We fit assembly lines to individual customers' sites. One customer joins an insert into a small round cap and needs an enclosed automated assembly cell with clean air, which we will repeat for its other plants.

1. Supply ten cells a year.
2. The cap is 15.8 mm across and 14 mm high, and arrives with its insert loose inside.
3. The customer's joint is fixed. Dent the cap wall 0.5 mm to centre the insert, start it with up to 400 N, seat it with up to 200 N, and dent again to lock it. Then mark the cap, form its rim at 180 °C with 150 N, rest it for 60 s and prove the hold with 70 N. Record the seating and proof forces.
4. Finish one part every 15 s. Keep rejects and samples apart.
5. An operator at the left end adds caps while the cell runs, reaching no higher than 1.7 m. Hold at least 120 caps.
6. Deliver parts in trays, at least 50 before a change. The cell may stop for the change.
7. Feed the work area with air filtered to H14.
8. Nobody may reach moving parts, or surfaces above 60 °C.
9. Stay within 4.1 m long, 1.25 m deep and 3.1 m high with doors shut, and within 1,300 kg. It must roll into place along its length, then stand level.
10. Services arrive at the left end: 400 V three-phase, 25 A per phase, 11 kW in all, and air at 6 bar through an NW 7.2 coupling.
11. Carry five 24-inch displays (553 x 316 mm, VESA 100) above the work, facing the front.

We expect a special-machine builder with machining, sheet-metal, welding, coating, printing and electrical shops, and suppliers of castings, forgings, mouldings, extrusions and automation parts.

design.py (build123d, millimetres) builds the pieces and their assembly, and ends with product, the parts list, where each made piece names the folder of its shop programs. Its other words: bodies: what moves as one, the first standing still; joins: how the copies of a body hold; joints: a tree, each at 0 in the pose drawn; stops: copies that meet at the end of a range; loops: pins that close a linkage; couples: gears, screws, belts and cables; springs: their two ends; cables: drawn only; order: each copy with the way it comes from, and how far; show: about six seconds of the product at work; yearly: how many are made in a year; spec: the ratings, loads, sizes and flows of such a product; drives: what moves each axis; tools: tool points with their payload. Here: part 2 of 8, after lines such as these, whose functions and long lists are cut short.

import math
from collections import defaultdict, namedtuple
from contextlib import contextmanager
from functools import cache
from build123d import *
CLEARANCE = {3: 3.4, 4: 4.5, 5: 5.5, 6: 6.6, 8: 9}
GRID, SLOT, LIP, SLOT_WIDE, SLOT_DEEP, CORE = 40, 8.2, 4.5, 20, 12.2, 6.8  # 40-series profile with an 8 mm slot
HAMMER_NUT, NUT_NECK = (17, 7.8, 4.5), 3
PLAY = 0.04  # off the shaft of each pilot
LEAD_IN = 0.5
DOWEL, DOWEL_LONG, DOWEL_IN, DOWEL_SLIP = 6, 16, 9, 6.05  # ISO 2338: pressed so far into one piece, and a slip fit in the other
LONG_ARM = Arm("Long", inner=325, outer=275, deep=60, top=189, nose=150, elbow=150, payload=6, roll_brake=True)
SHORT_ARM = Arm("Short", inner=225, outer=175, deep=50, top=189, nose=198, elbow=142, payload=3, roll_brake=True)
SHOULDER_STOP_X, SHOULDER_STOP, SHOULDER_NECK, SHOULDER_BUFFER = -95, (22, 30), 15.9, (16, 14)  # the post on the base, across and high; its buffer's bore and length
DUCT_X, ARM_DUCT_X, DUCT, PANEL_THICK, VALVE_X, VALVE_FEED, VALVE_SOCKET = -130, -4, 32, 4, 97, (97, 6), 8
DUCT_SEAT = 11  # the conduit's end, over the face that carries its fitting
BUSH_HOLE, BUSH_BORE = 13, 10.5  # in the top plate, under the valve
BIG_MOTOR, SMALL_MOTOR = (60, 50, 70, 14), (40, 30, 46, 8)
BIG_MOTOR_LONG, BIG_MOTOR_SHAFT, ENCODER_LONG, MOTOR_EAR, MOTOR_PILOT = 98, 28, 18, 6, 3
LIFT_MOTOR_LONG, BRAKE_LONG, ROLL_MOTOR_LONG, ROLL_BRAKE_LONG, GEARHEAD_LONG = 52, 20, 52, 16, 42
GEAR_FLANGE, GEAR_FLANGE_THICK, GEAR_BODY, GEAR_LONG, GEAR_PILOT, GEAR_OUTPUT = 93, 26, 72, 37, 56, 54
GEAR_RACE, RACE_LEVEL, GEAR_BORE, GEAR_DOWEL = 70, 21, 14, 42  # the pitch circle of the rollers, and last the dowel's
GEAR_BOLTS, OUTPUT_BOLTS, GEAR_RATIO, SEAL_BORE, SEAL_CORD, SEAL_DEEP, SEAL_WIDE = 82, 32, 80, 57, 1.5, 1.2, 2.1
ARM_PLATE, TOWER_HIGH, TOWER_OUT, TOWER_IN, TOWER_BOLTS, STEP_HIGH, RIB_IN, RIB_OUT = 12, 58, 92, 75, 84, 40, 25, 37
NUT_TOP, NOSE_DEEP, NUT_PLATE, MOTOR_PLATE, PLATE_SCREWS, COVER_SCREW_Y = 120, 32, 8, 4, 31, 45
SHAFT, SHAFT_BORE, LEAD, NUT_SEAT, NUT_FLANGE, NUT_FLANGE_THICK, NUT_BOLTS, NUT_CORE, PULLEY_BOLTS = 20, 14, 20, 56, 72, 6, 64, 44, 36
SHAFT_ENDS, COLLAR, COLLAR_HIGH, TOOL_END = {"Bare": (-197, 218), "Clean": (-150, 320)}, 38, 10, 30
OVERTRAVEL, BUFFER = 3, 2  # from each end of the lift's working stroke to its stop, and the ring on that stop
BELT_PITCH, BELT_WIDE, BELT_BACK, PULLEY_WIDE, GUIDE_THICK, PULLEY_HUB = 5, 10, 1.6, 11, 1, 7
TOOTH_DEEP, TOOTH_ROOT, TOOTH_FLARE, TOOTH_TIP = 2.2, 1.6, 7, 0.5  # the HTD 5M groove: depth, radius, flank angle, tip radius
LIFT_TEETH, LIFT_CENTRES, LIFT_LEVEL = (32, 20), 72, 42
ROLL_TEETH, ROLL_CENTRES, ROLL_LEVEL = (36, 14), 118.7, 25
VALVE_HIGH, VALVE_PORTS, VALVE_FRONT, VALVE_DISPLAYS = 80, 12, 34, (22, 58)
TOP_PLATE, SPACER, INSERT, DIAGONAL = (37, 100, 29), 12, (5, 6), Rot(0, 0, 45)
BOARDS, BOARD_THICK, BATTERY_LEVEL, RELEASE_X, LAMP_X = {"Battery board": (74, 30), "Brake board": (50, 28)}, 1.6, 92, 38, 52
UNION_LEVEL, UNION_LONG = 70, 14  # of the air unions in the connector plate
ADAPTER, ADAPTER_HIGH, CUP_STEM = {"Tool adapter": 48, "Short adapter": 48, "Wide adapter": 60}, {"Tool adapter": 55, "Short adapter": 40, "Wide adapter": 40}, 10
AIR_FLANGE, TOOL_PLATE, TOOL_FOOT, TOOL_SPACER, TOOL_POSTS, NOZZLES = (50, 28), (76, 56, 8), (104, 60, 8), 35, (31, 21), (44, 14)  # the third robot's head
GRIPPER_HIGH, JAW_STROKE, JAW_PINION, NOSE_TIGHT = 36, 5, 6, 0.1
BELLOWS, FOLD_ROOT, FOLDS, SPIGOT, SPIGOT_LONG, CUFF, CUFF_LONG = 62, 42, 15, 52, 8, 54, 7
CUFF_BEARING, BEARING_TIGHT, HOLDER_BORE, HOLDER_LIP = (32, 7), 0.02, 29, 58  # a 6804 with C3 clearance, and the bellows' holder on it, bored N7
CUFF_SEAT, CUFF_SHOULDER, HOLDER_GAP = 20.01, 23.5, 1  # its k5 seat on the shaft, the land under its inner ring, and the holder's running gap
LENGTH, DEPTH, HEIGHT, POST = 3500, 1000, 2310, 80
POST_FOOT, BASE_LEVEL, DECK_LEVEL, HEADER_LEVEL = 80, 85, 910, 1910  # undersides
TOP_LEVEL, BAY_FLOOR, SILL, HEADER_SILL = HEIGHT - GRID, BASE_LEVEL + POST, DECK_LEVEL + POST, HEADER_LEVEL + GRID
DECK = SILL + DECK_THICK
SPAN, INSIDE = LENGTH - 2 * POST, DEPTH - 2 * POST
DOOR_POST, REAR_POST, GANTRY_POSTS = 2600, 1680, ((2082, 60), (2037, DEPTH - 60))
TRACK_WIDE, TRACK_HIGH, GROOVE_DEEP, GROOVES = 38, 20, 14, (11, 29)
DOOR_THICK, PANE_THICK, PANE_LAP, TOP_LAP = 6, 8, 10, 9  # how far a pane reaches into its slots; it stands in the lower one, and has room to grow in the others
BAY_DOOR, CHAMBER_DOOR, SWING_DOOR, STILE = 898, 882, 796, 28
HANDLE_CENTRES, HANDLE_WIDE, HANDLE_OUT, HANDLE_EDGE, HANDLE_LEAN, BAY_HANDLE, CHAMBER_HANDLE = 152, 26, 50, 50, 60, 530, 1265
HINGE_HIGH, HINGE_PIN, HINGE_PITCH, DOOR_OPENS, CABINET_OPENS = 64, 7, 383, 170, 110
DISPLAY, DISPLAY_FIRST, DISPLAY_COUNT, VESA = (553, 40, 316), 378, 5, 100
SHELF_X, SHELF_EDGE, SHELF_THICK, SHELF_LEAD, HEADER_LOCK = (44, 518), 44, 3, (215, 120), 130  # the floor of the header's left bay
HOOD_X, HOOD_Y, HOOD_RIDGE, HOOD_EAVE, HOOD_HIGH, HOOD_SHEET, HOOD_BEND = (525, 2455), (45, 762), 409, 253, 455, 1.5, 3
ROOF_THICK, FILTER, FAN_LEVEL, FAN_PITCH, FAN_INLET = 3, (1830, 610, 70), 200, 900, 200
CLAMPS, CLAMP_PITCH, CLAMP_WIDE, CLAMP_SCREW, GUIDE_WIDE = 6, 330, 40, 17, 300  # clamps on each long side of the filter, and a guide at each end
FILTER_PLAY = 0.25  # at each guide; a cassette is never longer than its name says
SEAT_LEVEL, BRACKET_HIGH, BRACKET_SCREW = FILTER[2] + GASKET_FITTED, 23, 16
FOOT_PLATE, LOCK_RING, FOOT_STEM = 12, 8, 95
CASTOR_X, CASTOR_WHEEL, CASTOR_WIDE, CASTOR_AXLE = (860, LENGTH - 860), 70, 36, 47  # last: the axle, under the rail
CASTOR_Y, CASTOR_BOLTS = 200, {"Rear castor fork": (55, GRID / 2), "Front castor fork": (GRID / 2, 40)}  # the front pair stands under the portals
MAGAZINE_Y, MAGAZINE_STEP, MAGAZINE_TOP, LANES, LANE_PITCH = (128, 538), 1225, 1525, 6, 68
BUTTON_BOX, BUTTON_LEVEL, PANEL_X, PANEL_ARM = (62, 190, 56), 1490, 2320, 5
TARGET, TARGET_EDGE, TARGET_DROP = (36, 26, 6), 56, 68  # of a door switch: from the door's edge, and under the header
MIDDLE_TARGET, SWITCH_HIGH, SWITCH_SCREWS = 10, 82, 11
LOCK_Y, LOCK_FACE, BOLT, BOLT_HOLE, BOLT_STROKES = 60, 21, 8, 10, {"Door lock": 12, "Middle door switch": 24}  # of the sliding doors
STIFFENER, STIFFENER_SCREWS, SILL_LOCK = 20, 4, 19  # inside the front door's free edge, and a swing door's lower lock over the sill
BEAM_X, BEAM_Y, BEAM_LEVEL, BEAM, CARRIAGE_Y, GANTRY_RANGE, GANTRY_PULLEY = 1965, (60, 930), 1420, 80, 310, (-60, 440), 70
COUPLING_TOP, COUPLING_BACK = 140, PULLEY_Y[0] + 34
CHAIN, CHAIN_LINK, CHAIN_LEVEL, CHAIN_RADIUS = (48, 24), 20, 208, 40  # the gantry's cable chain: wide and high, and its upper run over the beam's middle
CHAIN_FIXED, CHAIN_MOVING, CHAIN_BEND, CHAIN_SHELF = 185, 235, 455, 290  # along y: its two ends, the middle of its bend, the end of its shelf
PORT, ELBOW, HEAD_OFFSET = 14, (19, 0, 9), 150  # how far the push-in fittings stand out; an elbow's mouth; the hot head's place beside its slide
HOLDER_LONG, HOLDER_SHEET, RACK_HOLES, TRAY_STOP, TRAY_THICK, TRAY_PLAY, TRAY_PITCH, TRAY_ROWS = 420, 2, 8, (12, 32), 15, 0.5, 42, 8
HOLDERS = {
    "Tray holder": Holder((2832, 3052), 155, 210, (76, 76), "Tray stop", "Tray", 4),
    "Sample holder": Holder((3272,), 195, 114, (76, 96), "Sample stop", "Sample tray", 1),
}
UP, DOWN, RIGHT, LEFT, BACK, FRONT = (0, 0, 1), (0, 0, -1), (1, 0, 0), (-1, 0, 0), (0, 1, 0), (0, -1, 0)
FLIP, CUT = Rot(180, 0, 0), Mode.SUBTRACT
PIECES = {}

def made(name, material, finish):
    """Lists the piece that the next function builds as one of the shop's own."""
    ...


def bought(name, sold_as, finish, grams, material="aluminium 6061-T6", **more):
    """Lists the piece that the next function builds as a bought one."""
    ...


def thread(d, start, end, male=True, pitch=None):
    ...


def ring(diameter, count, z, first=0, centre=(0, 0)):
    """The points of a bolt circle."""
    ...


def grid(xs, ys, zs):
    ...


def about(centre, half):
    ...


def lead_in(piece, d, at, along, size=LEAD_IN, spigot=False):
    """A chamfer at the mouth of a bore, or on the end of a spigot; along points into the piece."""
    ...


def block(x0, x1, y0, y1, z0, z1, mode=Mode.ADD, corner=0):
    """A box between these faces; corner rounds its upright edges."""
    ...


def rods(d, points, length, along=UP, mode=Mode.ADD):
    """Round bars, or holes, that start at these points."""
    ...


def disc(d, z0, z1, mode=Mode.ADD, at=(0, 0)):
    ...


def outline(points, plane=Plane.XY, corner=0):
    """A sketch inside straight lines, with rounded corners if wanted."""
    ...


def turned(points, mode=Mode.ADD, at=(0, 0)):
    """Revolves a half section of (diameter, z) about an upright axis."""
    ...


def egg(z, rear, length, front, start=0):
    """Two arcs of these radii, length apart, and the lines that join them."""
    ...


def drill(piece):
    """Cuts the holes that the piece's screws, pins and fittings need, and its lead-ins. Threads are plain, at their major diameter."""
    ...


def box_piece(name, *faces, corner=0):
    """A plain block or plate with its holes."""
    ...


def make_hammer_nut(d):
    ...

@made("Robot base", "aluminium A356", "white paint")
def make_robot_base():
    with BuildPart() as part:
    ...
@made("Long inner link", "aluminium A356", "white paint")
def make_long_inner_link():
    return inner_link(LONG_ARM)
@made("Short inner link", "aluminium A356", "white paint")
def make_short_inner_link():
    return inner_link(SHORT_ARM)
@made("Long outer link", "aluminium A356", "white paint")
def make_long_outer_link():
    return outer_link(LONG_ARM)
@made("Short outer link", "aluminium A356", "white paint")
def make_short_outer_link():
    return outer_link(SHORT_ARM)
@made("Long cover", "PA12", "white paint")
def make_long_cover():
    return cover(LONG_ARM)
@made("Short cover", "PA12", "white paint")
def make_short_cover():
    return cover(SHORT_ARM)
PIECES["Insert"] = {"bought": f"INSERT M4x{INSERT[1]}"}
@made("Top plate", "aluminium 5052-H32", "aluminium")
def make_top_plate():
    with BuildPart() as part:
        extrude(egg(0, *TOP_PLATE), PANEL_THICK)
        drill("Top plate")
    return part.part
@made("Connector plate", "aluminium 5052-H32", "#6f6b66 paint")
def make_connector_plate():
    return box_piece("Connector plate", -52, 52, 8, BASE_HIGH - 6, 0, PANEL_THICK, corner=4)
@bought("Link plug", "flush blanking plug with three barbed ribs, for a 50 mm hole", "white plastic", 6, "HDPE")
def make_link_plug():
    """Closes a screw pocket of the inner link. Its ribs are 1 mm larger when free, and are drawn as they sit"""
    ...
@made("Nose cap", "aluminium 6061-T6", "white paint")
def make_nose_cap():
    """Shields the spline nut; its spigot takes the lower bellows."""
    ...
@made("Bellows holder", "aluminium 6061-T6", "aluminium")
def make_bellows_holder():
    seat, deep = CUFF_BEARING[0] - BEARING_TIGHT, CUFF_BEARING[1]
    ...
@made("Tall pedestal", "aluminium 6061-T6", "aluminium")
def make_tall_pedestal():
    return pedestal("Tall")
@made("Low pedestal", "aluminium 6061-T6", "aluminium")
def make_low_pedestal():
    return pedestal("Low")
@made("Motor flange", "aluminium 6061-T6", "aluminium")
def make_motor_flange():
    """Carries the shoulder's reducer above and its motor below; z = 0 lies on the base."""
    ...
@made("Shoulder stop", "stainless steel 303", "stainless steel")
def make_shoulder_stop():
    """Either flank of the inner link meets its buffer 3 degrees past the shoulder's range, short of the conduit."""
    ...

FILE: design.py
@made("Nut plate", "aluminium 6061-T6", "aluminium")
def make_nut_plate():
    with BuildPart() as part:
        disc(TOWER_OUT + 2, 0, NUT_PLATE)
        disc(TOWER_IN - PLAY, -3, 0)
        disc(NUT_SEAT, -3, NUT_PLATE, CUT)
        drill("Nut plate")
    return part.part


@made("Motor plate", "aluminium 5052-H32", "aluminium")
def make_motor_plate():
    """Slides in its slots to tension the belt."""
    with BuildPart() as part:
        block(-21, 21, -RIB_OUT + 1, RIB_OUT - 1, 0, MOTOR_PLATE, corner=3)
        disc(SMALL_MOTOR[1] + 0.3, 0, MOTOR_PLATE, CUT)
        with BuildSketch():
            with Locations(*grid((-11, 11), about(0, PLATE_SCREWS), 0)):
                SlotCenterToCenter(4, CLEARANCE[4])
        extrude(amount=MOTOR_PLATE, mode=CUT)
        drill("Motor plate")
    return part.part


def tip_diameter(teeth):
    return round(teeth * BELT_PITCH / math.pi - 1.14, 2)


def pinion_hub(teeth):
    return min(math.floor(tip_diameter(teeth) - 5), 20)


def toothed_rim(teeth):
    """The outline of an HTD 5M pulley: round grooves that flare to rounded tips."""
    tip, flank = tip_diameter(teeth) / 2, 2
    with BuildSketch(mode=Mode.PRIVATE) as rim:
        Circle(tip)
        groove = egg(0, TOOTH_ROOT, flank, TOOTH_ROOT + flank * math.sin(math.radians(TOOTH_FLARE)))
        with PolarLocations(tip - TOOTH_DEEP + TOOTH_ROOT, teeth):
            add(groove, mode=CUT)
        fillet(rim.vertices().filter_by(lambda v: math.hypot(v.X, v.Y) > tip - 0.01), TOOTH_TIP)
    return rim.sketch


def nut_pulley(name, teeth):
    with BuildPart() as part:
        extrude(toothed_rim(teeth), PULLEY_WIDE, UP)
        disc(SHAFT + 6, 0, PULLEY_WIDE, CUT)
        drill(name)
    return part.part


def motor_pulley(name, teeth):
    with BuildPart() as part:
        extrude(toothed_rim(teeth), PULLEY_WIDE, UP)
        disc(pinion_hub(teeth), -PULLEY_HUB, 0)
        drill(name)
    return part.part


@made("Lift pulley", "aluminium 6061-T6", "aluminium")
def make_lift_pulley():
    return nut_pulley("Lift pulley", LIFT_TEETH[0])


@made("Roll pulley", "aluminium 6061-T6", "aluminium")
def make_roll_pulley():
    return nut_pulley("Roll pulley", ROLL_TEETH[0])


@made("Lift pinion", "aluminium 6061-T6", "aluminium")
def make_lift_pinion():
    return motor_pulley("Lift pinion", LIFT_TEETH[1])


@made("Roll pinion", "aluminium 6061-T6", "aluminium")
def make_roll_pinion():
    return motor_pulley("Roll pinion", ROLL_TEETH[1])


@made("Belt guide", "stainless steel 304", "stainless steel")
def make_belt_guide():
    with BuildPart() as part:
        disc(62, 0, GUIDE_THICK)
        disc(SHAFT + 6, 0, GUIDE_THICK, CUT)
        drill("Belt guide")
    return part.part


for _name in ADAPTER_HIGH:
    lead_in(_name, SHAFT, (0, 0, TOOL_END), DOWN)


ADAPTER_LAND = SPIGOT_LONG - CUFF_BEARING[1] + HOLDER_GAP


def tool_adapter(name, land=0):
    """Takes the 20 h7 tool end of the shaft, which stops at z = 0. Under a bellows, a land reaches through the holder to its bearing's inner ring."""
    with BuildPart() as part:
        block(*about(0, ADAPTER[name] / 2), *about(0, ADAPTER[name] / 2), TOOL_END - ADAPTER_HIGH[name], TOOL_END - land, corner=5)
        if land:
            disc(CUFF_SHOULDER, TOOL_END - land, TOOL_END)
        disc(SHAFT, 0, TOOL_END, CUT)
        drill(name)
    return part.part


@made("Tool adapter", "aluminium 6061-T6", "aluminium")
def make_tool_adapter():
    return tool_adapter("Tool adapter")


@made("Short adapter", "aluminium 6061-T6", "aluminium")
def make_short_adapter():
    """With it the second robot carries a part over the camera's window."""
    return tool_adapter("Short adapter", ADAPTER_LAND)


@made("Wide adapter", "aluminium 6061-T6", "#9a9da2 anodised aluminium")
def make_wide_adapter():
    return tool_adapter("Wide adapter", ADAPTER_LAND)


@made("Tool plate", "aluminium 6061-T6", "aluminium")
def make_tool_plate():
    long, wide, thick = TOOL_PLATE
    return box_piece("Tool plate", *about(0, long / 2), *about(0, wide / 2), 0, thick, corner=6)


@made("Tool foot", "aluminium 6061-T6", "#b0b3b8 anodised aluminium")
def make_tool_foot():
    """Carries four nozzles round the gripper, whose jaws pass through its window."""
    long, wide, thick = TOOL_FOOT
    with BuildPart() as part:
        block(*about(0, long / 2), *about(0, wide / 2), 0, thick, corner=8)
        for y in about(0, wide / 2 - 4):
            block(-20, 20, *about(y, 4), -12, 0)
        block(-35, 35, -15, 15, 0, thick, CUT, 6)
        drill("Tool foot")
    return part.part


@made("Finger", "aluminium 6061-T6", "aluminium")
def make_finger():
    with BuildPart() as part:
        extrude(outline([(0, 0), (16, 0), (16, -6), (6, -6), (4, -22), (0, -22)], Plane.XZ), 7, both=True)
        drill("Finger")
    return part.part


def circuit_board(name):
    long, wide = BOARDS[name]
    with BuildPart() as part:
        block(*about(0, long / 2), *about(0, wide / 2), 0, BOARD_THICK, corner=2)
        drill(name)
    return part.part


@made("Battery board", "FR4", "green plastic")
def make_battery_board():
    with BuildPart() as part:
        add(circuit_board("Battery board"))
        rods(2.65, [(-23.25, 11, 0), (23.25, -1, 0)], BOARD_THICK, mode=CUT)  # for the pegs of the AA holder, Keystone 2460
    return part.part


@made("Brake board", "FR4", "green plastic")
def make_brake_board():
    return circuit_board("Brake board")


# ---------------------------------------------------------------- robots: bought units
def servo_case(name, flange, length, z0=0):
    """The flange lies on z = 0 and the shaft points to +z. The corners are relieved for the screws."""
    side, pilot, circle, shaft = flange
    block(*about(0, side / 2), *about(0, side / 2), z0 - length, z0, corner=side / 9)
    if not z0:
        disc(pilot - PLAY, 0, MOTOR_PILOT)
    rods(side / 5 + 1, ring(circle + side / 30, 4, z0 - length, 45), length - MOTOR_EAR * (not z0), mode=CUT)
    drill(name)


def servo_stator(name, flange, length):
    side, shaft = flange[0], flange[3]
    with BuildPart() as part:
        servo_case(name, flange, length)
        turned([(0, 3), (shaft + 0.1, 3), (shaft + 0.1, -10), (side / 2 + 1, -10), (side / 2 + 1, 8 - length), (shaft + 0.1, 8 - length), (shaft + 0.1, -length), (0, -length)], CUT)
    return part.part


def servo_rotor(name, flange, length, shaft_long, flat):
    side, shaft = flange[0], flange[3] - 0.02
    with BuildPart() as part:
        turned([(0, shaft_long), (shaft - 1, shaft_long), (shaft, shaft_long - LEAD_IN), (shaft, -10.2), (side / 2, -10.2), (side / 2, 8.2 - length), (shaft, 8.2 - length), (shaft, 1 - length), (0, 1 - length)])
        block(flat, shaft, -shaft, shaft, 8, shaft_long, CUT)
        drill(name)
    return part.part


def encoder(side, z):
    with BuildPart() as part:
        turned([(0, z), (side - 2, z), (side - 2, z + 3 - ENCODER_LONG), (side - 8, z - ENCODER_LONG), (0, z - ENCODER_LONG)])
    return part.part


JOINT_MOTOR = "AC servo motor 400 W, 200 V, 1.27 N m, 60 mm flange, with 17-bit absolute encoder"
LIFT_MOTOR = "AC servo motor 200 W, 200 V, 0.32 N m at 6000 rpm, 40 mm flange, with 24 V holding brake and 17-bit absolute encoder"
ROLL_MOTOR = "AC servo motor 100 W, 200 V, 0.32 N m, 40 mm flange, with 6:1 planetary gearhead, 17-bit absolute encoder and 24 V holding brake"
REDUCER = "strain wave reducer, size 20, 80:1, with sealed crossed-roller output bearing of 70 mm pitch circle, 187 N m in tilt"
BALL_SCREW = "ball screw spline 20 x 20, hollow, with its rotary ball nut in an angular-contact ring"
SPLINE_NUT = "rotary ball spline nut 20 in an angular-contact ring"
GRIPPER = "parallel gripper with a 16 mm air cylinder and a rack and pinion, 2 x 5 mm, with two position switches"


@bought("Joint stator", JOINT_MOTOR, "black paint", 850)
def make_joint_stator():
    return servo_stator("Joint stator", BIG_MOTOR, BIG_MOTOR_LONG)


@bought("Joint rotor", JOINT_MOTOR, "steel", 330, "steel C45")
def make_joint_rotor():
    return servo_rotor("Joint rotor", BIG_MOTOR, BIG_MOTOR_LONG, BIG_MOTOR_SHAFT, BIG_MOTOR[3] / 2 - 1)


@bought("Joint encoder", JOINT_MOTOR, "red plastic", 80, "PBT-GF30")
def make_joint_encoder():
    return encoder(BIG_MOTOR[0] - 6, -BIG_MOTOR_LONG)


@bought("Lift stator", LIFT_MOTOR, "black paint", 330)
def make_lift_stator():
    return servo_stator("Lift stator", SMALL_MOTOR, LIFT_MOTOR_LONG)


@bought("Lift rotor", LIFT_MOTOR, "steel", 90, "steel C45")
def make_lift_rotor():
    return servo_rotor("Lift rotor", SMALL_MOTOR, LIFT_MOTOR_LONG, TOWER_HIGH + MOTOR_PLATE - LIFT_LEVEL + PULLEY_HUB, SMALL_MOTOR[3] / 2 - 0.5)


@bought("Lift brake", LIFT_MOTOR, "zinc steel", 190, "mild steel S235")
def make_lift_brake():
    with BuildPart() as part:
        servo_case("Lift brake", SMALL_MOTOR, BRAKE_LONG, -LIFT_MOTOR_LONG)
    return part.part


@bought("Lift encoder", LIFT_MOTOR, "red plastic", 40, "PBT-GF30")
def make_lift_encoder():
    return encoder(SMALL_MOTOR[0] - 2, -LIFT_MOTOR_LONG - BRAKE_LONG)


@bought("Roll gearhead", ROLL_MOTOR, "aluminium", 300)
def make_roll_gearhead():
    return servo_stator("Roll gearhead", SMALL_MOTOR, GEARHEAD_LONG)


@bought("Roll output", ROLL_MOTOR, "steel", 80, "steel C45")
def make_roll_output():
    return servo_rotor("Roll output", SMALL_MOTOR, GEARHEAD_LONG, STEP_HIGH + MOTOR_PLATE - ROLL_LEVEL + PULLEY_HUB, SMALL_MOTOR[3] / 2 - 0.5)


@bought("Roll motor", ROLL_MOTOR, "black paint", 380)
def make_roll_motor():
    with BuildPart() as part:
        servo_case("Roll motor", SMALL_MOTOR, ROLL_MOTOR_LONG, -GEARHEAD_LONG)
    return part.part


@bought("Roll brake", ROLL_MOTOR, "zinc steel", 150, "mild steel S235")
def make_roll_brake():
    """With it the shaft can't screw itself down through the braked ball nut."""
    with BuildPart() as part:
        servo_case("Roll brake", SMALL_MOTOR, ROLL_BRAKE_LONG, -GEARHEAD_LONG - ROLL_MOTOR_LONG)
    return part.part


@bought("Roll encoder", ROLL_MOTOR, "red plastic", 40, "PBT-GF30")
def make_roll_encoder():
    return encoder(SMALL_MOTOR[0] - 2, -GEARHEAD_LONG - ROLL_MOTOR_LONG)


@bought("Circular spline", REDUCER, "steel", 800, "alloy steel 42CrMo4")
def make_circular_spline():
    """With the outer race of the output bearing. It sits on z = 0."""
    race = GEAR_RACE - 3.9
    with BuildPart() as part:
        turned([(52, -4), (GEAR_PILOT - 1, -4), (GEAR_PILOT - PLAY, -3.5), (GEAR_PILOT - PLAY, 0), (GEAR_FLANGE, 0), (GEAR_FLANGE, GEAR_FLANGE_THICK), (GEAR_BODY, GEAR_FLANGE_THICK), (GEAR_BODY, GEAR_LONG - 6),
                (race, GEAR_LONG - 6), (race, RACE_LEVEL + 4), (GEAR_RACE + 4, RACE_LEVEL), (race, RACE_LEVEL - 4), (race, 14), (52, 14)])
        drill("Circular spline")
    return part.part


@bought("Flexspline", REDUCER, "steel", 420, "alloy steel 42CrMo4")
def make_flexspline():
    """The thin cup, with the output flange and the inner race."""
    output, race = GEAR_OUTPUT - PLAY, GEAR_RACE - 4
    with BuildPart() as part:
        turned([(50, 1), (51.8, 1), (51.8, 22), (55, 22), (55, 15), (race, 15), (race, RACE_LEVEL - 3.9), (race + 7.8, RACE_LEVEL), (race, RACE_LEVEL + 3.9), (race, GEAR_LONG - 4), (output, GEAR_LONG - 4),
                (output, GEAR_LONG - LEAD_IN), (output - 1, GEAR_LONG), (GEAR_BORE, GEAR_LONG), (GEAR_BORE, 22), (50, 22)])
        drill("Flexspline")
    return part.part


@bought("Gear cap", "rubber-covered sealing cap 14 x 4, NBR", "black rubber", 2, "rubber NBR")
def make_gear_cap():
    """Shuts the grease in, once the wave generator's screw is tight; drawn as it sits in its bore."""
    with BuildPart() as part:
        turned([(0, 0), (GEAR_BORE + 0.04, 0), (GEAR_BORE + 0.04, -3.5), (GEAR_BORE - 1, -4), (GEAR_BORE - 3, -4), (GEAR_BORE - 3, -1.5), (0, -1.5)])
    return part.part


@bought("Wave generator", REDUCER, "steel", 100, "bearing steel 100Cr6")
def make_wave_generator():
    """Its D bore takes the motor's shaft, whose end is screwed against the web."""
    end = BIG_MOTOR_SHAFT - ARM_PLATE
    with BuildPart() as part:
        turned([(0, -3), (24, -3), (24, 2), (49.8, 2), (49.8, 11), (24, 11), (24, end + 3), (0, end + 3)])
        disc(BIG_MOTOR[3], -3, end, CUT)
        block(BIG_MOTOR[3] / 2 - 0.98, 9, -5, 5, -3, end)
        drill("Wave generator")
    return part.part


PIECES["Gear seal"] = {"bought": f"ORING {SEAL_BORE}x{SEAL_CORD}"}


def make_gear_seal():
    with BuildPart() as part:
        Torus((SEAL_BORE + SEAL_CORD) / 2, SEAL_CORD / 2)
    return part.part


PIECES["Motor seal"] = {"bought": f"ORING {BIG_MOTOR[1]}x{SEAL_CORD}"}


def make_motor_seal():
    with BuildPart() as part:
        Torus((BIG_MOTOR[1] + SEAL_CORD) / 2, SEAL_CORD / 2)
    return part.part


def spline_grooves(d, z0, z1, mode):
    rods(d, ring(SHAFT + 0.6, 2, z0, 90), z1 - z0, mode=mode)


def shaft(kind):
    """Its lower end is the tool's: 20 h7 with a flat of 1 mm."""
    low, high = SHAFT_ENDS[kind]
    with BuildPart() as part:
        turned([(SHAFT_BORE, low), (SHAFT - 1, low), (SHAFT - 0.02, low + LEAD_IN), (SHAFT - 0.02, high - LEAD_IN), (SHAFT - 1, high), (SHAFT_BORE, high)])
        if kind == "Clean":  # the seats of the bellows' bearings
            for z in (low + TOOL_END, high - SPIGOT_LONG):
                turned([(SHAFT_BORE, z), (CUFF_SEAT, z), (CUFF_SEAT, z + CUFF_BEARING[1]), (SHAFT_BORE, z + CUFF_BEARING[1])])
        spline_grooves(3.2, low, high, CUT)
        block(SHAFT / 2 - 1, SHAFT, -SHAFT, SHAFT, low + 5, low + 25, CUT)
    return part.part


@bought("Bare shaft", BALL_SCREW, "steel", 500, "hardened shaft steel")
def make_bare_shaft():
    return shaft("Bare")


@bought("Clean shaft", BALL_SCREW, "steel", 570, "hardened shaft steel")
def make_clean_shaft():
    return shaft("Clean")


def nut_ring(name, low, seat, high):
    """The standing ring of a rotary nut; its flange lies on z = seat."""
    body = NUT_SEAT - PLAY
    with BuildPart() as part:
        turned([(NUT_CORE + 0.1, low), (body - 1, low), (body, low + LEAD_IN), (body, seat), (NUT_FLANGE, seat), (NUT_FLANGE, seat + NUT_FLANGE_THICK), (body - 2, seat + NUT_FLANGE_THICK), (body - 2, high),
                (NUT_CORE + 0.1, high), (NUT_CORE + 0.1, seat + 3), (NUT_CORE + 6, seat), (NUT_CORE + 0.1, seat - 3)])
        drill(name)
    return part.part


def nut_core(name, low, seat, high, splined):
    with BuildPart() as part:
        turned([(SHAFT + 0.05, low), (NUT_CORE, low), (NUT_CORE, seat - 2.9), (NUT_CORE + 5.8, seat), (NUT_CORE, seat + 2.9), (NUT_CORE, high), (SHAFT + 0.05, high)])
        if splined:
            spline_grooves(3.1, low, high, Mode.ADD)
        drill(name)
    return part.part


@bought("Ball nut ring", BALL_SCREW, "steel", 220, "bearing steel 100Cr6")
def make_ball_nut_ring():
    return nut_ring("Ball nut ring", TOWER_HIGH, TOWER_HIGH + NUT_PLATE, TOWER_HIGH + 30)


@bought("Ball nut", BALL_SCREW, "steel", 300, "bearing steel 100Cr6")
def make_ball_nut():
    return nut_core("Ball nut", LIFT_LEVEL + PULLEY_WIDE + GUIDE_THICK, TOWER_HIGH + NUT_PLATE, NUT_TOP, False)


@bought("Spline nut ring", SPLINE_NUT, "steel", 220, "bearing steel 100Cr6")
def make_spline_nut_ring():
    return nut_ring("Spline nut ring", -8, ARM_PLATE, ARM_PLATE + NUT_FLANGE_THICK + 2)


@bought("Spline nut", SPLINE_NUT, "steel", 360, "bearing steel 100Cr6")
def make_spline_nut():
    return nut_core("Spline nut", 4 - NOSE_DEEP, ARM_PLATE, ROLL_LEVEL - GUIDE_THICK, True)


def belt(teeth, centres):
    big, small = (tip_diameter(n) / 2 + 0.01 for n in teeth)
    with BuildPart() as part:
        extrude(egg(0, big + BELT_BACK, centres, small + BELT_BACK), BELT_WIDE)
        extrude(egg(0, big, centres, small), BELT_WIDE, mode=CUT)
    return part.part


@bought("Lift belt", "toothed belt HTD 275-5M-10", "black rubber", 10, "rubber CR")
def make_lift_belt():
    return belt(LIFT_TEETH, LIFT_CENTRES)


@bought("Roll belt", "toothed belt HTD 365-5M-10", "black rubber", 13, "rubber CR")
def make_roll_belt():
    return belt(ROLL_TEETH, ROLL_CENTRES)


@bought("Stop collar", "slit clamping collar 20 x 38 x 10", "steel", 55, "steel C45")
def make_stop_collar():
    with BuildPart() as part:
        turned([(SHAFT, 0), (COLLAR, 0), (COLLAR, COLLAR_HIGH), (SHAFT, COLLAR_HIGH)])
        block(0, COLLAR, -0.75, 0.75, 0, COLLAR_HIGH, CUT)
        rods(8, [(14, 5, COLLAR_HIGH / 2)], 15, BACK, CUT)
        drill("Stop collar")
    return part.part


@bought("Stop buffer", "polyurethane buffer ring 20 x 36 x 2, 90 Shore A", "black rubber", 2, "TPU")
def make_stop_buffer():
    """It is bonded to its collar's face."""
    with BuildPart() as part:
        turned([(SHAFT + 0.2, 0), (COLLAR - 2, 0), (COLLAR - 2, BUFFER), (SHAFT + 0.2, BUFFER)])
    return part.part


@bought("Shoulder buffer", "polyurethane buffer sleeve 16 x 22 x 14, 90 Shore A", "black rubber", 3, "TPU")
def make_shoulder_buffer():
    """It is bonded to the neck of the shoulder's stop."""
    across, (bore_d, long) = SHOULDER_STOP[0], SHOULDER_BUFFER
    with BuildPart() as part:
        turned([(bore_d, 0), (across, 0), (across, long), (bore_d, long)])
    return part.part


def bellows(length):
    """The folds lie between z = 0 and z = length; they close to 10 mm and open to 230. Each end has a cuff."""
    wave = [(BELLOWS if k % 2 else FOLD_ROOT, length * k / (2 * FOLDS)) for k in range(1, 2 * FOLDS)]
    skin = [(CUFF, -SPIGOT_LONG), (CUFF, 0), *wave, (CUFF, length), (CUFF, length + CUFF_LONG)]
    with BuildPart() as part:
        turned(skin + [(d - CUFF + SPIGOT, z) for d, z in skin[::-1]])
    return part.part


def upper_bellows(arm):
    return SHAFT_ENDS["Clean"][1] - SPIGOT_LONG - arm.nose


LOWER_BELLOWS = -SHAFT_ENDS["Clean"][0] - TOOL_END - CUFF_BEARING[1] - NOSE_DEEP
BOOT = "cleanroom bellows 62/42 mm, 15 folds, 10 to 230 mm long, with 52 mm cuffs"


@bought("Long bellows", BOOT + ", upper, of the long arm", "#e6dfc6 rubber", 25, "TPU")
def make_long_bellows():
    return bellows(upper_bellows(LONG_ARM))


@bought("Short bellows", BOOT + ", upper, of the short arm", "#e6dfc6 rubber", 25, "TPU")
def make_short_bellows():
    return bellows(upper_bellows(SHORT_ARM))


@bought("Lower bellows", BOOT + ", lower", "#e6dfc6 rubber", 20, "TPU")
def make_lower_bellows():
    return bellows(LOWER_BELLOWS)


@bought("Bellows clamp", "stepless low-profile hose clamp, 54 mm, 7 wide", "stainless steel", 7, "stainless steel 304")
def make_bellows_clamp():
    """Drawn shut, without its hooks"""
    with BuildPart() as part:
        turned([(CUFF - 0.04, -SPIGOT_LONG), (CUFF + 1.6, -SPIGOT_LONG), (CUFF + 1.6, -1), (CUFF - 0.04, -1)])
    return part.part


PIECES["Bellows bearing"] = {"bought": "BEARING 6804"}


def make_bellows_bearing():
    outside, wide = CUFF_BEARING
    with BuildPart() as part:
        turned([(SHAFT, 0), (outside, 0), (outside, wide), (SHAFT, wide)])
        chamfer(part.edges().filter_by(GeomType.CIRCLE), 0.3)
    return part.part


DUCT_FITTING = "swivel conduit fitting M25 x 1.5 for 32 mm corrugated conduit"


@bought("Conduit fitting", DUCT_FITTING, "black plastic", 18, "PA6", threads=[thread(25, (0, 0, 0), (0, 0, -8))])
def make_conduit_fitting():
    with BuildPart() as part:
        turned([(20, -8), (25, -8), (25, 0), (44, 0), (44, 8), (34.2, 8), (34.2, 5.6), (38.2, 5.6), (38.2, 2.9), (20, 2.9)])
    return part.part


@bought("Conduit sleeve", DUCT_FITTING, "black plastic", 17, "PA6")
def make_conduit_sleeve():
    """It holds the conduit, and its collar turns in the fitting, so that the arm doesn't twist the conduit."""
    with BuildPart() as part:
        turned([(20, 3), (38, 3), (38, 5.5), (34, 5.5), (34, 8.1), (40, 8.1), (40, 22), (43, 22), (43, 30), (33, 30), (33, DUCT_SEAT), (20, DUCT_SEAT)])
    return part.part


@bought("Robot socket", "keyed circular panel socket M20 x 1.5, 250 V 10 A, with its plug", "blackened steel", 70, "zinc", threads=[thread(20, (0, 0, 0), (0, 0, -8))])
def make_robot_socket():
    with BuildPart() as part:
        turned([(0, -8), (20, -8), (20, 0), (30, 0), (30, 4), (25, 4), (25, 10), (31, 10), (31, 22), (24, 24), (18, 34), (0, 34)])
    return part.part

@bought("Air fitting", "push-in bulkhead union M10 x 1, for 6 mm tube outside and 4 mm inside", "#2f8fd8 plastic", 12, "brass C360", threads=[thread(10, (0, 0, 0), (0, 0, -8))])
def make_air_fitting():
    with BuildPart() as part:
        turned([(4, -UNION_LONG), (8, -UNION_LONG), (8, -8), (10, -8), (10, 0), (14, 0), (14, 4), (11, 4), (11, 12), (8, 12), (8, 14), (11, 14), (11, 16), (6, 16), (6, 4), (3, 4), (3, -2), (4, -2)])
    return part.part


@bought("Release button", "momentary panel push button M10 x 1, 24 V 1 A, with its lead and plug", "white plastic", 5, "brass C360", threads=[thread(10, (0, 0, 0), (0, 0, -6))])
def make_release_button():
    with BuildPart() as part:
        turned([(0, -10), (8, -10), (8, -6), (10, -6), (10, 0), (13, 0), (13, 2), (7, 2), (7, 4), (0, 4)])
    return part.part


@bought("Board spacer", "hexagon spacer M3 x 12, male and female", "brass", 3, "brass C360", threads=[thread(3, (0, 0, 0), (0, 0, -4))])
def make_board_spacer():
    with BuildPart() as part:
        with BuildSketch():
            RegularPolygon(2.75, 6, major_radius=False)
        extrude(amount=SPACER)
        disc(3, -4, 0)
        drill("Board spacer")
    return part.part


ARM_VALVE = "small valve terminal with three solenoid valves, a vacuum ejector, two pressure switches with displays, brass M3 inserts and inputs for two tool switches, 24 V 3 W"


@bought("Arm valve", ARM_VALVE, "#dedfdd plastic", 210, "PA6-GF30")
def make_arm_valve():
    with BuildPart() as part:
        block(-24, 26, -22, 22, 0, VALVE_HIGH, corner=3)
        for z in VALVE_DISPLAYS:
            block(-28, VALVE_FRONT, -26, 26, *about(z, 15), corner=4)
            rods(11, grid((-14, 14), 26, z), 9, BACK)
        rods(9, grid((-10, 0, 10), 0, VALVE_HIGH), VALVE_PORTS)
        disc(10, 0, VALVE_SOCKET, CUT, (VALVE_FEED[0] - VALVE_X, VALVE_FEED[1]))  # its plug and air inlet, over the top plate's hole
        drill("Arm valve")
    return part.part


@bought("Valve coils", ARM_VALVE, "black plastic", 70, "PA6-GF30")
def make_valve_coils():
    with BuildPart() as part:
        block(-22, 30, -31, -26, 26, 74)
        for x in (-14, 4, 22):
            block(*about(x, 8), -39, -28, 26, 78, corner=2)
    return part.part


@bought("Valve display", ARM_VALVE, "black plastic", 4, "PC")
def make_valve_display():
    return box_piece("Valve display", 0, 3, -13, 13, -8, 8)


@bought("Cable bush", "push-in rubber cable bush for a 13 mm hole", "black rubber", 1, "rubber EPDM")
def make_cable_bush():
    """Keeps the valve's lead and air tube off the top plate's edge; drawn as it sits in its hole."""
    top = PANEL_THICK - 0.3
    with BuildPart() as part:
        turned([(BUSH_BORE, top), (BUSH_HOLE - 1, top), (BUSH_HOLE + 0.04, top - 1), (BUSH_HOLE + 0.04, 0), (BUSH_HOLE + 3, 0), (BUSH_HOLE + 2, -1.5), (BUSH_BORE + 2, -1.5), (BUSH_BORE, 0)])
    return part.part


@bought("Suction cup", "steel spring plunger M8 with a push-in tube port and a 12 mm suction cup", "#6db4e8 rubber", 20, "silicone", threads=[thread(8, (0, 0, 0), (0, 0, -CUP_STEM))])
def make_suction_cup():
    with BuildPart() as part:
        turned([(3, -CUP_STEM), (8, -CUP_STEM), (8, 0), (20, 0), (20, 12), (14, 18), (8, 18), (8, 24), (12, 30), (12, 34), (10, 34), (3, 28)])
    return part.part


@bought("Gripper", GRIPPER, "dark grey paint", 130)
def make_gripper():
    """z = 0 lies on the adapter; the jaws run in a T slot at the far end."""
    with BuildPart() as part:
        block(-22, 22, -22, 22, 0, 5, corner=3)
        block(-32, 32, -12, 12, 5, GRIPPER_HIGH, corner=2)
        block(-32, 32, -8, 8, GRIPPER_HIGH - 8, GRIPPER_HIGH - 3, CUT)
        block(-32, 32, -5, 5, GRIPPER_HIGH - 3, GRIPPER_HIGH, CUT)
        block(-4, 4, -5, 5, GRIPPER_HIGH - 3, GRIPPER_HIGH)  # keeps the pinion in
        disc(4.05, GRIPPER_HIGH - 18, GRIPPER_HIGH - 8, CUT)
        drill("Gripper")
    return part.part


@bought("Gripper jaw", GRIPPER, "steel", 15, "steel C45")
def make_gripper_jaw():
    with BuildPart() as part:
        block(12, 30, -7.95, 7.95, GRIPPER_HIGH - 7.95, GRIPPER_HIGH - 3.05)
        block(-1.5, 12, JAW_PINION / 2 + 0.05, 7.95, GRIPPER_HIGH - 7.95, GRIPPER_HIGH - 3.05)  # its rack
        block(12, 30, -4.95, 4.95, GRIPPER_HIGH - 3.05, GRIPPER_HIGH + 6)
        drill("Gripper jaw")
    return part.part


@bought("Air flange", "air distributor flange for robot tools: one inlet to four M5 outlets, and through-ways for two air lines and a lead", "#55585e anodised aluminium", 150)
def make_air_flange():
    side, high = AIR_FLANGE
    with BuildPart() as part:
        disc(side + 6, 0, 5)
        block(*about(0, side / 2), *about(0, side / 2), 5, high - 5, corner=7)
        disc(side + 6, high - 5, high)
        drill("Air flange")
    return part.part


@bought("Tool spacer", f"hexagon spacer M4 x {TOOL_SPACER}, male and female", "stainless steel", 11, "stainless steel 303", threads=[thread(4, (0, 0, 0), (0, 0, -6))])
def make_tool_spacer():
    with BuildPart() as part:
        with BuildSketch():
            RegularPolygon(4, 6, major_radius=False)
        extrude(amount=TOOL_SPACER)
        disc(4, -6, 0)
        drill("Tool spacer")
    return part.part


@bought("Blow nozzle", "air nozzle M5 with a push-in port for 4 mm tube", "nickel", 8, "brass C360", threads=[thread(5, (0, 0, 0), (0, 0, -8))])
def make_blow_nozzle():
    with BuildPart() as part:
        turned([(1.5, -23), (3, -23), (4, -20), (4, -8), (5, -8), (5, 0), (10, 0), (10, 10), (8, 10), (8, PORT), (1.5, PORT)])
    return part.part


@bought("Flow control", "elbow flow control M5 with a push-in port", "black plastic", 9, "PBT-GF30", threads=[thread(5, (0, 0, 0), (0, 0, -4))])
def make_flow_control():
    """Its port swivels about the screw, and points along +x."""
    with BuildPart() as part:
        turned([(0, -4), (5, -4), (5, 0), (9, 0), (9, 3), (12, 3), (12, 16), (5, 16), (5, 19), (8, 19), (8, 23), (0, 23)])
        rods(10, [(0, 0, ELBOW[2])], ELBOW[0], RIGHT)
    return part.part


@bought("Jaw pinion", GRIPPER, "steel", 2, "steel C45")
def make_jaw_pinion():
    with BuildPart() as part:
        disc(JAW_PINION, GRIPPER_HIGH - 7.95, GRIPPER_HIGH - 3.05)
        disc(4, GRIPPER_HIGH - 17.9, GRIPPER_HIGH - 7.95)
    return part.part


PIECES["Dowel"] = {"bought": f"ISO2338 {DOWEL}x{DOWEL_LONG}"}


def make_dowel():
    with BuildPart() as part:
        turned([(0, 0), (DOWEL - 1.2, 0), (DOWEL, 0.6), (DOWEL, DOWEL_LONG - 0.6), (DOWEL - 1.2, DOWEL_LONG), (0, DOWEL_LONG)])
    return part.part


# ================================================================ frame: slotted profiles
PROFILES = {  # across, high, long
    "Corner post": (POST, POST, HEIGHT - POST_FOOT), "Long rail": (POST, POST, SPAN), "Cross rail": (POST, POST, INSIDE), "Prop": (POST, POST, DECK_LEVEL - BAY_FLOOR),
    "Header rail": (POST, GRID, SPAN), "Header cross rail": (POST, GRID, INSIDE), "Door post": (GRID, GRID, HEADER_LEVEL - SILL), "Gantry post": (GRID, GRID, HEADER_LEVEL - DECK),
}
for _name in PROFILES:
    made(_name, "aluminium 6063-T6", "#dcdee0 anodised aluminium")


def cores(size):
    return [GRID * k - (size - GRID) / 2 for k in range(size // GRID)]


@cache
def profile_section(across, high):
    slot = [(SLOT / 2, -1), (SLOT / 2, LIP), (SLOT_WIDE / 2, LIP), (SLOT_WIDE / 2, LIP + 2), (4.5, SLOT_DEEP)]
    with BuildSketch(mode=Mode.PRIVATE) as section:
        RectangleRounded(across, high, 3)
        for angle, along, out in ((0, across, high), (90, high, across), (180, across, high), (270, high, across)):
            for c in cores(along):
                add(Rot(0, 0, angle) * outline([(c + x, out / 2 - d) for x, d in slot] + [(c - x, out / 2 - d) for x, d in slot[::-1]]), mode=CUT)
            if along > GRID:  # the hollow between two slots
                arm = [(13.5, -1), (13.5, out / 2 - 14), (7, out / 2 - 7.5), (7, out / 2 - 3)]
                add(Rot(0, 0, angle) * outline(arm + [(-x, y) for x, y in arm[::-1]]), mode=CUT)
        with Locations(*grid(cores(across), cores(high), 0)):
            Circle(CORE / 2, mode=CUT)
    return section.sketch


def profile(name):
    across, high, long = PROFILES[name]
    with BuildPart() as part:
        extrude(profile_section(across, high), long, UP)
        drill(name)
    return part.part


def make_corner_post():
    return profile("Corner post")


def make_long_rail():
    return profile("Long rail")


def make_cross_rail():
    return profile("Cross rail")


def make_prop():
    return profile("Prop")


def make_header_rail():
    return profile("Header rail")


def make_header_cross_rail():
    return profile("Header cross rail")


def make_door_post():
    return profile("Door post")


def make_gantry_post():
    return profile("Gantry post")


def door_track(long):
    """Two grooves for the sliding doors, on a foot that slides into a slot."""
    groove, wide = GRID / 2 - GROOVES[0], DOOR_THICK / 2 + 0.4
    half = [(7, -LIP - 2.6), (7, -LIP - 0.2), (SLOT / 2 - 0.2, -LIP - 0.2), (SLOT / 2 - 0.2, 0), (TRACK_WIDE / 2, 0), (TRACK_WIDE / 2, TRACK_HIGH), (groove + wide, TRACK_HIGH),
            (groove + wide, TRACK_HIGH - GROOVE_DEEP), (groove - wide, TRACK_HIGH - GROOVE_DEEP), (groove - wide, TRACK_HIGH)]
    with BuildPart() as part:
        extrude(outline(half + [(-x, y) for x, y in half[::-1]]), long, UP)
    return part.part


@made("Bay track", "aluminium 6063-T6", "#dcdee0 anodised aluminium")
def make_bay_track():
    return door_track(SPAN)


@made("Chamber track", "aluminium 6063-T6", "#dcdee0 anodised aluminium")
def make_chamber_track():
    return door_track(DOOR_POST - GRID / 2 - POST)


def stile(long):
    """A channel over a door's closing edge."""
    half = [(DOOR_THICK / 2 + 2, 0), (DOOR_THICK / 2 + 2, STILE), (DOOR_THICK / 2 + 0.05, STILE), (DOOR_THICK / 2 + 0.05, 2)]
    with BuildPart() as part:
        extrude(outline([(y, x) for x, y in half] + [(y, -x) for x, y in half[::-1]]), long, UP)
    return part.part


@made("Bay stile", "aluminium 6063-T6", "#dcdee0 anodised aluminium")
def make_bay_stile():
    return stile(DECK_LEVEL - BAY_FLOOR - 2 * TRACK_HIGH - 4)


@made("Chamber stile", "aluminium 6063-T6", "#dcdee0 anodised aluminium")
def make_chamber_stile():
    return stile(HEADER_LEVEL - SILL - 2 * TRACK_HIGH - 4)


STIFFENER_LONG = HEADER_LEVEL - SILL - 14


@made("Door stiffener", "aluminium 6063-T6", "#dcdee0 anodised aluminium")
def make_door_stiffener():
    """Keeps a swing door's free edge straight between its two locks."""
    return box_piece("Door stiffener", *about(0, STIFFENER / 2), *about(0, STIFFENER / 2), 0, STIFFENER_LONG)


@made("Foot plate", "mild steel S235", "zinc steel")
def make_foot_plate():
    return box_piece("Foot plate", *about(0, POST / 2), *about(0, POST / 2), -FOOT_PLATE, 0, corner=3)


@bought("Levelling foot", "levelling foot M12 with a 60 mm pad", "black plastic", 140, "mild steel S235", threads=[thread(12, (0, 0, 34), (0, 0, FOOT_STEM))])
def make_levelling_foot():
    with BuildPart() as part:
        turned([(0, 0), (60, 0), (60, 6), (52, 12), (26, 22), (20, 28), (17, 34), (12, 34), (12, FOOT_STEM), (0, FOOT_STEM)])
    return part.part


@bought("Lock ring", "knurled lock nut M12", "zinc steel", 22, "mild steel S235", threads=[thread(12, (0, 0, 0), (0, 0, LOCK_RING), False)])
def make_lock_ring():
    with BuildPart() as part:
        turned([(12, 0), (22, 0), (24, 1), (24, LOCK_RING - 1), (22, LOCK_RING), (12, LOCK_RING)])
    return part.part


CASTOR = "fixed transport castor with a 70 mm steel wheel, 750 kg"


def castor_fork(name):
    """z = 0 lies under the rail. The levelling feet lift its wheel off the floor."""
    inside, (x, y) = CASTOR_WIDE / 2 + 0.3, CASTOR_BOLTS[name]
    with BuildPart() as part:
        extrude(outline([(-30, 0), (30, 0), (14, -CASTOR_AXLE - 14), (-14, -CASTOR_AXLE - 14)], Plane.XZ), inside + 5, both=True)
        block(-50, 50, -inside, inside, -BASE_LEVEL, 0, CUT)
        block(*about(0, x + 12), *about(0, y + 12), -5, 0, corner=8)
        rods(12, [(0, -inside - 8, -CASTOR_AXLE)], 2 * inside + 16, BACK)
        drill(name)
    return part.part


@bought("Rear castor fork", CASTOR, "dark grey paint", 520, "mild steel S235")
def make_rear_castor_fork():
    return castor_fork("Rear castor fork")


@bought("Front castor fork", CASTOR, "dark grey paint", 470, "mild steel S235")
def make_front_castor_fork():
    return castor_fork("Front castor fork")


@bought("Castor wheel", CASTOR, "blackened steel", 1050, "steel C45")
def make_castor_wheel():
    half = CASTOR_WIDE / 2
    with BuildPart() as part:
        turned([(12.1, -half), (CASTOR_WHEEL - 4, -half), (CASTOR_WHEEL, 2 - half), (CASTOR_WHEEL, half - 2), (CASTOR_WHEEL - 4, half), (12.1, half)])
    return part.part


# ================================================================ enclosure: doors and panes, each lying flat with a corner on its origin
DOOR_SINK = TRACK_HIGH - GROOVE_DEEP
BAY_DOOR_HIGH, CHAMBER_DOOR_HIGH = DECK_LEVEL - BAY_FLOOR - 2 * DOOR_SINK - 2, HEADER_LEVEL - SILL - 2 * DOOR_SINK - 2
SMOKED = "#14130f clear"
PANES = {  # wide, high, thick, finish
    "Bay door": (BAY_DOOR, BAY_DOOR_HIGH, DOOR_THICK, SMOKED),
    "Plain bay door": (BAY_DOOR, BAY_DOOR_HIGH, DOOR_THICK, SMOKED),
    "End bay door": (BAY_DOOR, BAY_DOOR_HIGH, DOOR_THICK, SMOKED),
    "Chamber door": (CHAMBER_DOOR, CHAMBER_DOOR_HIGH, DOOR_THICK, "clear"),
    "Swing door": (SWING_DOOR, HEADER_LEVEL - SILL - 6, DOOR_THICK, "clear"),
    "Rear door": (SWING_DOOR, HEADER_LEVEL - SILL - 6, DOOR_THICK, "clear"),
    "Header door": (INSIDE - 4, TOP_LEVEL - HEADER_SILL - 6, DOOR_THICK, SMOKED),
    "Rear left pane": (REAR_POST - GRID / 2 - SWING_DOOR - 6 - 50, HEADER_LEVEL - SILL + 64, DOOR_THICK, "clear"),
    "Rear middle pane": (DOOR_POST - REAR_POST - GRID + 2 * PANE_LAP, HEADER_LEVEL - SILL + SLOT_DEEP + TOP_LAP, PANE_THICK, "clear"),
    "Rear bay pane": (SPAN / 2 - 2, DECK_LEVEL - BAY_FLOOR + 64, DOOR_THICK, "clear"),
    "Rear header panel": (SPAN / 2 + PANE_LAP - 0.2, TOP_LEVEL - HEADER_SILL + SLOT_DEEP + TOP_LAP, PANE_THICK, "white plastic"),
    "Left pane": (INSIDE - 4, HEADER_LEVEL - SILL - 4, DOOR_THICK, "clear"),
    "Right pane": (INSIDE + 2 * PANE_LAP, HEADER_LEVEL - SILL + SLOT_DEEP + PANE_LAP, PANE_THICK, "clear"),
    "Right bay panel": (INSIDE + 2 * PANE_LAP, DECK_LEVEL - BAY_FLOOR + SLOT_DEEP + PANE_LAP, PANE_THICK, "light grey plastic"),
    "Right header panel": (INSIDE + 64, TOP_LEVEL - HEADER_SILL + 64, DOOR_THICK, "white plastic"),
}
for _name, _pane in PANES.items():
    made(_name, "PC", _pane[3])


def pane(name):
    wide, high, thick, _ = PANES[name]
    return box_piece(name, 0, wide, 0, high, 0, thick)


def make_bay_door():
    return pane("Bay door")


def make_plain_bay_door():
    return pane("Plain bay door")


def make_end_bay_door():
    return pane("End bay door")


def make_chamber_door():
    return pane("Chamber door")


def make_swing_door():
    return pane("Swing door")


def make_rear_door():
    return pane("Rear door")


def make_header_door():
    return pane("Header door")


def make_rear_left_pane():
    return pane("Rear left pane")


def make_rear_middle_pane():
    return pane("Rear middle pane")


def make_rear_bay_pane():
    return pane("Rear bay pane")


def make_rear_header_panel():
    return pane("Rear header panel")


def make_right_pane():
    return pane("Right pane")


def make_right_bay_panel():
    return pane("Right bay panel")


def make_right_header_panel():
    return pane("Right header panel")


def make_left_pane():
    """Notched round the magazine."""
    with BuildPart() as part:
        add(pane("Left pane"))
        block(MAGAZINE_Y[0] - POST - 4, MAGAZINE_Y[1] - POST, -20, MAGAZINE_TOP - SILL + 2, 0, DOOR_THICK, CUT, 8)
    return part.part


def handle_bow():
    half = HANDLE_CENTRES / 2
    with BuildPart() as part:
        extrude(outline([(-half - 13, -20), (-half - 11, 26), (-half + 14, HANDLE_OUT), (half - 14, HANDLE_OUT), (half + 11, 26), (half + 13, -20)], Plane.XZ, 16), HANDLE_WIDE / 2, both=True)
        extrude(outline([(-half + 14, -20), (-half + 16, 22), (-half + 28, HANDLE_OUT - 16), (half - 28, HANDLE_OUT - 16), (half - 16, 22), (half - 14, -20)], Plane.XZ, 10), HANDLE_WIDE, both=True, mode=CUT)
        fillet(part.edges().filter_by(lambda e: abs(e.center().Y) > HANDLE_WIDE / 2 - 0.1), 4)
    return part.part


@bought("Handle", "bow handle, 152 mm centres, with brass M6 inserts", "black plastic", 75, "PA6-GF30")
def make_handle():
    with BuildPart() as part:
        add(handle_bow())
        block(-100, 100, -20, 20, -30, 0, CUT)
        drill("Handle")
    return part.part


@bought("Offset handle", "inclined bow handle, 152 mm centres, with brass M6 inserts", "black plastic", 85, "PA6-GF30")
def make_offset_handle():
    """It leans away from the door's edge."""
    with BuildPart() as part:
        add(Pos(0, 0, 10) * Rot(HANDLE_LEAN, 0, 0) * handle_bow())
        block(-100, 100, -60, 12, 0, 60, Mode.INTERSECT)
        rods(30, grid(about(0, HANDLE_CENTRES / 2), 0, 0), 18)
        drill("Offset handle")
    return part.part


HINGE = f"polyamide door hinge 64 x 60 with a steel M6 bush, that opens {DOOR_OPENS} degrees"


@bought("Frame leaf", HINGE, "black plastic", 30, "PA6-GF30")
def make_frame_leaf():
    """The pin lies along y, HINGE_PIN above the face of frame and door."""
    with BuildPart() as part:
        block(HINGE_PIN + 1, 32, *about(0, HINGE_HIGH / 2), 0, 7, corner=3)
        for y in (-HINGE_HIGH / 2, HINGE_HIGH / 4):
            block(0, 12, y, y + HINGE_HIGH / 4, 0.5, 7)
            rods(13, [(0, y, HINGE_PIN)], HINGE_HIGH / 4, BACK)
        rods(6, [(0, -HINGE_HIGH / 2, HINGE_PIN)], HINGE_HIGH, BACK)
        drill("Frame leaf")
    return part.part


@bought("Door leaf", HINGE, "black plastic", 25, "PA6-GF30")
def make_door_leaf():
    with BuildPart() as part:
        block(-32, -HINGE_PIN - 1, *about(0, HINGE_HIGH / 2), 0, 7, corner=3)
        block(-12, 0, *about(0, HINGE_HIGH / 4 - 0.1), 0.5, 7)
        rods(13, [(0, 0.1 - HINGE_HIGH / 4, HINGE_PIN)], HINGE_HIGH / 2 - 0.2, BACK)
        rods(6.1, [(0, -HINGE_HIGH / 2, HINGE_PIN)], HINGE_HIGH, BACK, CUT)
        drill("Door leaf")
    return part.part


def slot_block(name, long, wide, high):
    """Its hammer foot turns across the slot, which runs along x, and grips the lips."""
    with BuildPart() as part:
        block(*about(0, long / 2), *about(0, wide / 2), 0, high, corner=3)
        disc(SLOT - 0.4, -LIP, 0)
        add(Pos(0, 0, -LIP) * Rot(0, 0, 90) * make_hammer_nut(3))
        disc(4, -LIP - HAMMER_NUT[2], -LIP)
        drill(name)
    return part.part


@bought("Panel block", "twist-in panel clip for slot 8, with a steel M5 nut", "grey plastic", 12, "PA6-GF30")
def make_panel_block():
    return slot_block("Panel block", 26, 28, 24)


@bought("Cable block", "twist-in cable clip for slot 8", "black plastic", 8, "PA6")
def make_cable_block():
    return slot_block("Cable block", 24, 22, 22)


def door_sensor(name, front, back, bolted=False):
    """z = 0 lies under the rail. Its lower end reaches from front to back, and faces the target."""
    with BuildPart() as part:
        block(-18, 18, -14, 14, 0, 52, corner=3)
        block(-18, 18, -back, front, 52, SWITCH_HIGH, corner=3)
        rods(12, [(18, 0, 40)], 24, RIGHT)
        if bolted:
            rods(BOLT + 0.05, [(0, 2 - back, TARGET_DROP)], front + back, BACK, CUT)
        drill(name)
    return part.part


MAGNET_LOCK = "coded safety door switch, two channels, 24 V, with a monitored electromagnetic guard lock of 500 N"
BOLT_LOCK = "coded safety door switch, two channels, 24 V, 12 mm range, with a guard-locking bolt that a spring shoots and a solenoid actuator draws 12 mm"
LONG_BOLT_LOCK = "coded safety door switch, two channels, 24 V, 40 mm range, with a guard-locking bolt that a spring shoots and a solenoid actuator draws 24 mm"


@bought("Door switch", MAGNET_LOCK, "#b9a662 plastic", 260, "PBT-GF30")
def make_door_switch():
    face = GRID / 2 - DOOR_THICK - TARGET[2]
    return door_sensor("Door switch", face, face)


@bought("Sill lock", MAGNET_LOCK + ", low", "light grey plastic", 200, "PBT-GF30")
def make_sill_lock():
    """y = 0 is the slot, and it faces -y."""
    return box_piece("Sill lock", -20, 20, DOOR_THICK + TARGET[2] - GRID / 2, GRID / 2 - 2, 0, SILL_LOCK + TARGET[1] / 2, corner=3)


@bought("Door lock", BOLT_LOCK, "#b9a662 plastic", 240, "PBT-GF30")
def make_door_lock():
    return door_sensor("Door lock", LOCK_FACE, POST - LOCK_Y, bolted=True)


@bought("Middle door switch", LONG_BOLT_LOCK, "#4a4a4c plastic", 240, "PBT-GF30")
def make_middle_door_switch():
    return door_sensor("Middle door switch", LOCK_FACE, POST - LOCK_Y, bolted=True)


def lock_bolt():
    """Its tip lies on z = 0."""
    long = LOCK_FACE + POST - LOCK_Y - 2
    with BuildPart() as part:
        turned([(0, 0), (BOLT - 2, 0), (BOLT, -1), (BOLT, -long), (0, -long)])
    return part.part


@bought("Lock bolt", BOLT_LOCK, "stainless steel", 15, "stainless steel 304")
def make_lock_bolt():
    return lock_bolt()


@bought("Middle lock bolt", LONG_BOLT_LOCK, "stainless steel", 15, "stainless steel 304")
def make_middle_lock_bolt():
    return lock_bolt()


def door_tag(name):
    return box_piece(name, *about(0, TARGET[0] / 2), *about(0, TARGET[1] / 2), 0, TAG_THICK[name], corner=3)


TAG_THICK = {"Door target": TARGET[2], "Lock target": TARGET[2], "Middle door target": MIDDLE_TARGET}


@bought("Door target", "coded door target on a steel keeper with two M4 threads", "#b9a662 plastic", 40, "mild steel S235")
def make_door_target():
    return door_tag("Door target")


@bought("Lock target", "coded door target on a steel strike plate with a 10 mm hole and two M4 threads", "#b9a662 plastic", 36, "mild steel S235")
def make_lock_target():
    return door_tag("Lock target")


@bought("Middle door target", "coded long-range door target on a steel strike plate with a 10 mm hole and two M4 threads", "#4a4a4c plastic", 60, "mild steel S235")
def make_middle_door_target():
    return door_tag("Middle door target")


# ================================================================ bent sheet
Sheet = namedtuple("Sheet", "thick section wide radius")  # section: the (y, z) corners of the middle plane; wide: along x, from 0; radius: inside
SLOPE = math.atan2(HOOD_HIGH - HOOD_EAVE, HOOD_RIDGE - HOOD_Y[0])

PANEL_TILT, HEADER_HIGH = 30, TOP_LEVEL - HEADER_SILL
SHEETS = {
    "Hood": Sheet(HOOD_SHEET, [(HOOD_Y[0], 0), (HOOD_Y[0], HOOD_EAVE), (HOOD_RIDGE, HOOD_HIGH), (HOOD_Y[1], HOOD_HIGH), (HOOD_Y[1], 0)], HOOD_X[1] - HOOD_X[0], HOOD_BEND),
    "Fan deck": Sheet(HOOD_SHEET, [(HOOD_Y[0] + HOOD_SHEET, FAN_LEVEL - 25), (HOOD_Y[0] + HOOD_SHEET, FAN_LEVEL), (HOOD_Y[1] - HOOD_SHEET, FAN_LEVEL), (HOOD_Y[1] - HOOD_SHEET, FAN_LEVEL - 25)], HOOD_X[1] - HOOD_X[0] - 2 * HOOD_SHEET, HOOD_BEND),
    "Hood bracket": Sheet(3, [(-1.5, BRACKET_HIGH), (-1.5, 1.5), (-36, 1.5)], 90, 3),
    "Filter clamp": Sheet(3, [(-18, -1.5), (4.5, -1.5), (4.5, SEAT_LEVEL - 1.5), (CLAMP_SCREW + 8, SEAT_LEVEL - 1.5)], CLAMP_WIDE, 3),
    "Filter guide": Sheet(3, [(30, SEAT_LEVEL - 1.5), (FILTER_PLAY + 1.5, SEAT_LEVEL - 1.5), (FILTER_PLAY + 1.5, SEAT_LEVEL - 35), (12, SEAT_LEVEL - 60)], GUIDE_WIDE, 3),
    "Chain shelf": Sheet(3, [(1.5, -126), (1.5, -1.5), (CHAIN_SHELF - COUPLING_BACK, -1.5)], CHAIN[0] + 8, 3),
    "Chain driver": Sheet(3, [(1.5, -45), (1.5, -1.5), (BEAM / 2 + 22 + CHAIN[0] / 2, -1.5)], 80, 3),
    "Display carrier": Sheet(3, [(POST - 2, HEADER_HIGH - 1.5), (DISPLAY[1] + 3.5, HEADER_HIGH - 1.5), (DISPLAY[1] + 3.5, 1.5), (POST - 2, 1.5)], DISPLAY[0] * (DISPLAY_COUNT - 1) + VESA + 40, 3),
    "Header shelf": Sheet(SHELF_THICK, [(SHELF_THICK / 2, 30), (SHELF_THICK / 2, SHELF_THICK / 2), (SHELF_X[1] - SHELF_X[0], SHELF_THICK / 2)], DEPTH - 2 * SHELF_EDGE, 3),
    "Panel arm": Sheet(PANEL_ARM, [(PANEL_ARM / 2, -16), (PANEL_ARM / 2, 40), (75, 40), (75 + 240 * math.sin(math.radians(PANEL_TILT)), 40 - 240 * math.cos(math.radians(PANEL_TILT)))], VESA + 30, 8),
    **{name: Sheet(HOLDER_SHEET, [(1, h.sides[0]), (1, 1), (h.wide - 1, 1), (h.wide - 1, h.sides[1])], HOLDER_LONG, 2) for name, h in HOLDERS.items()},
}
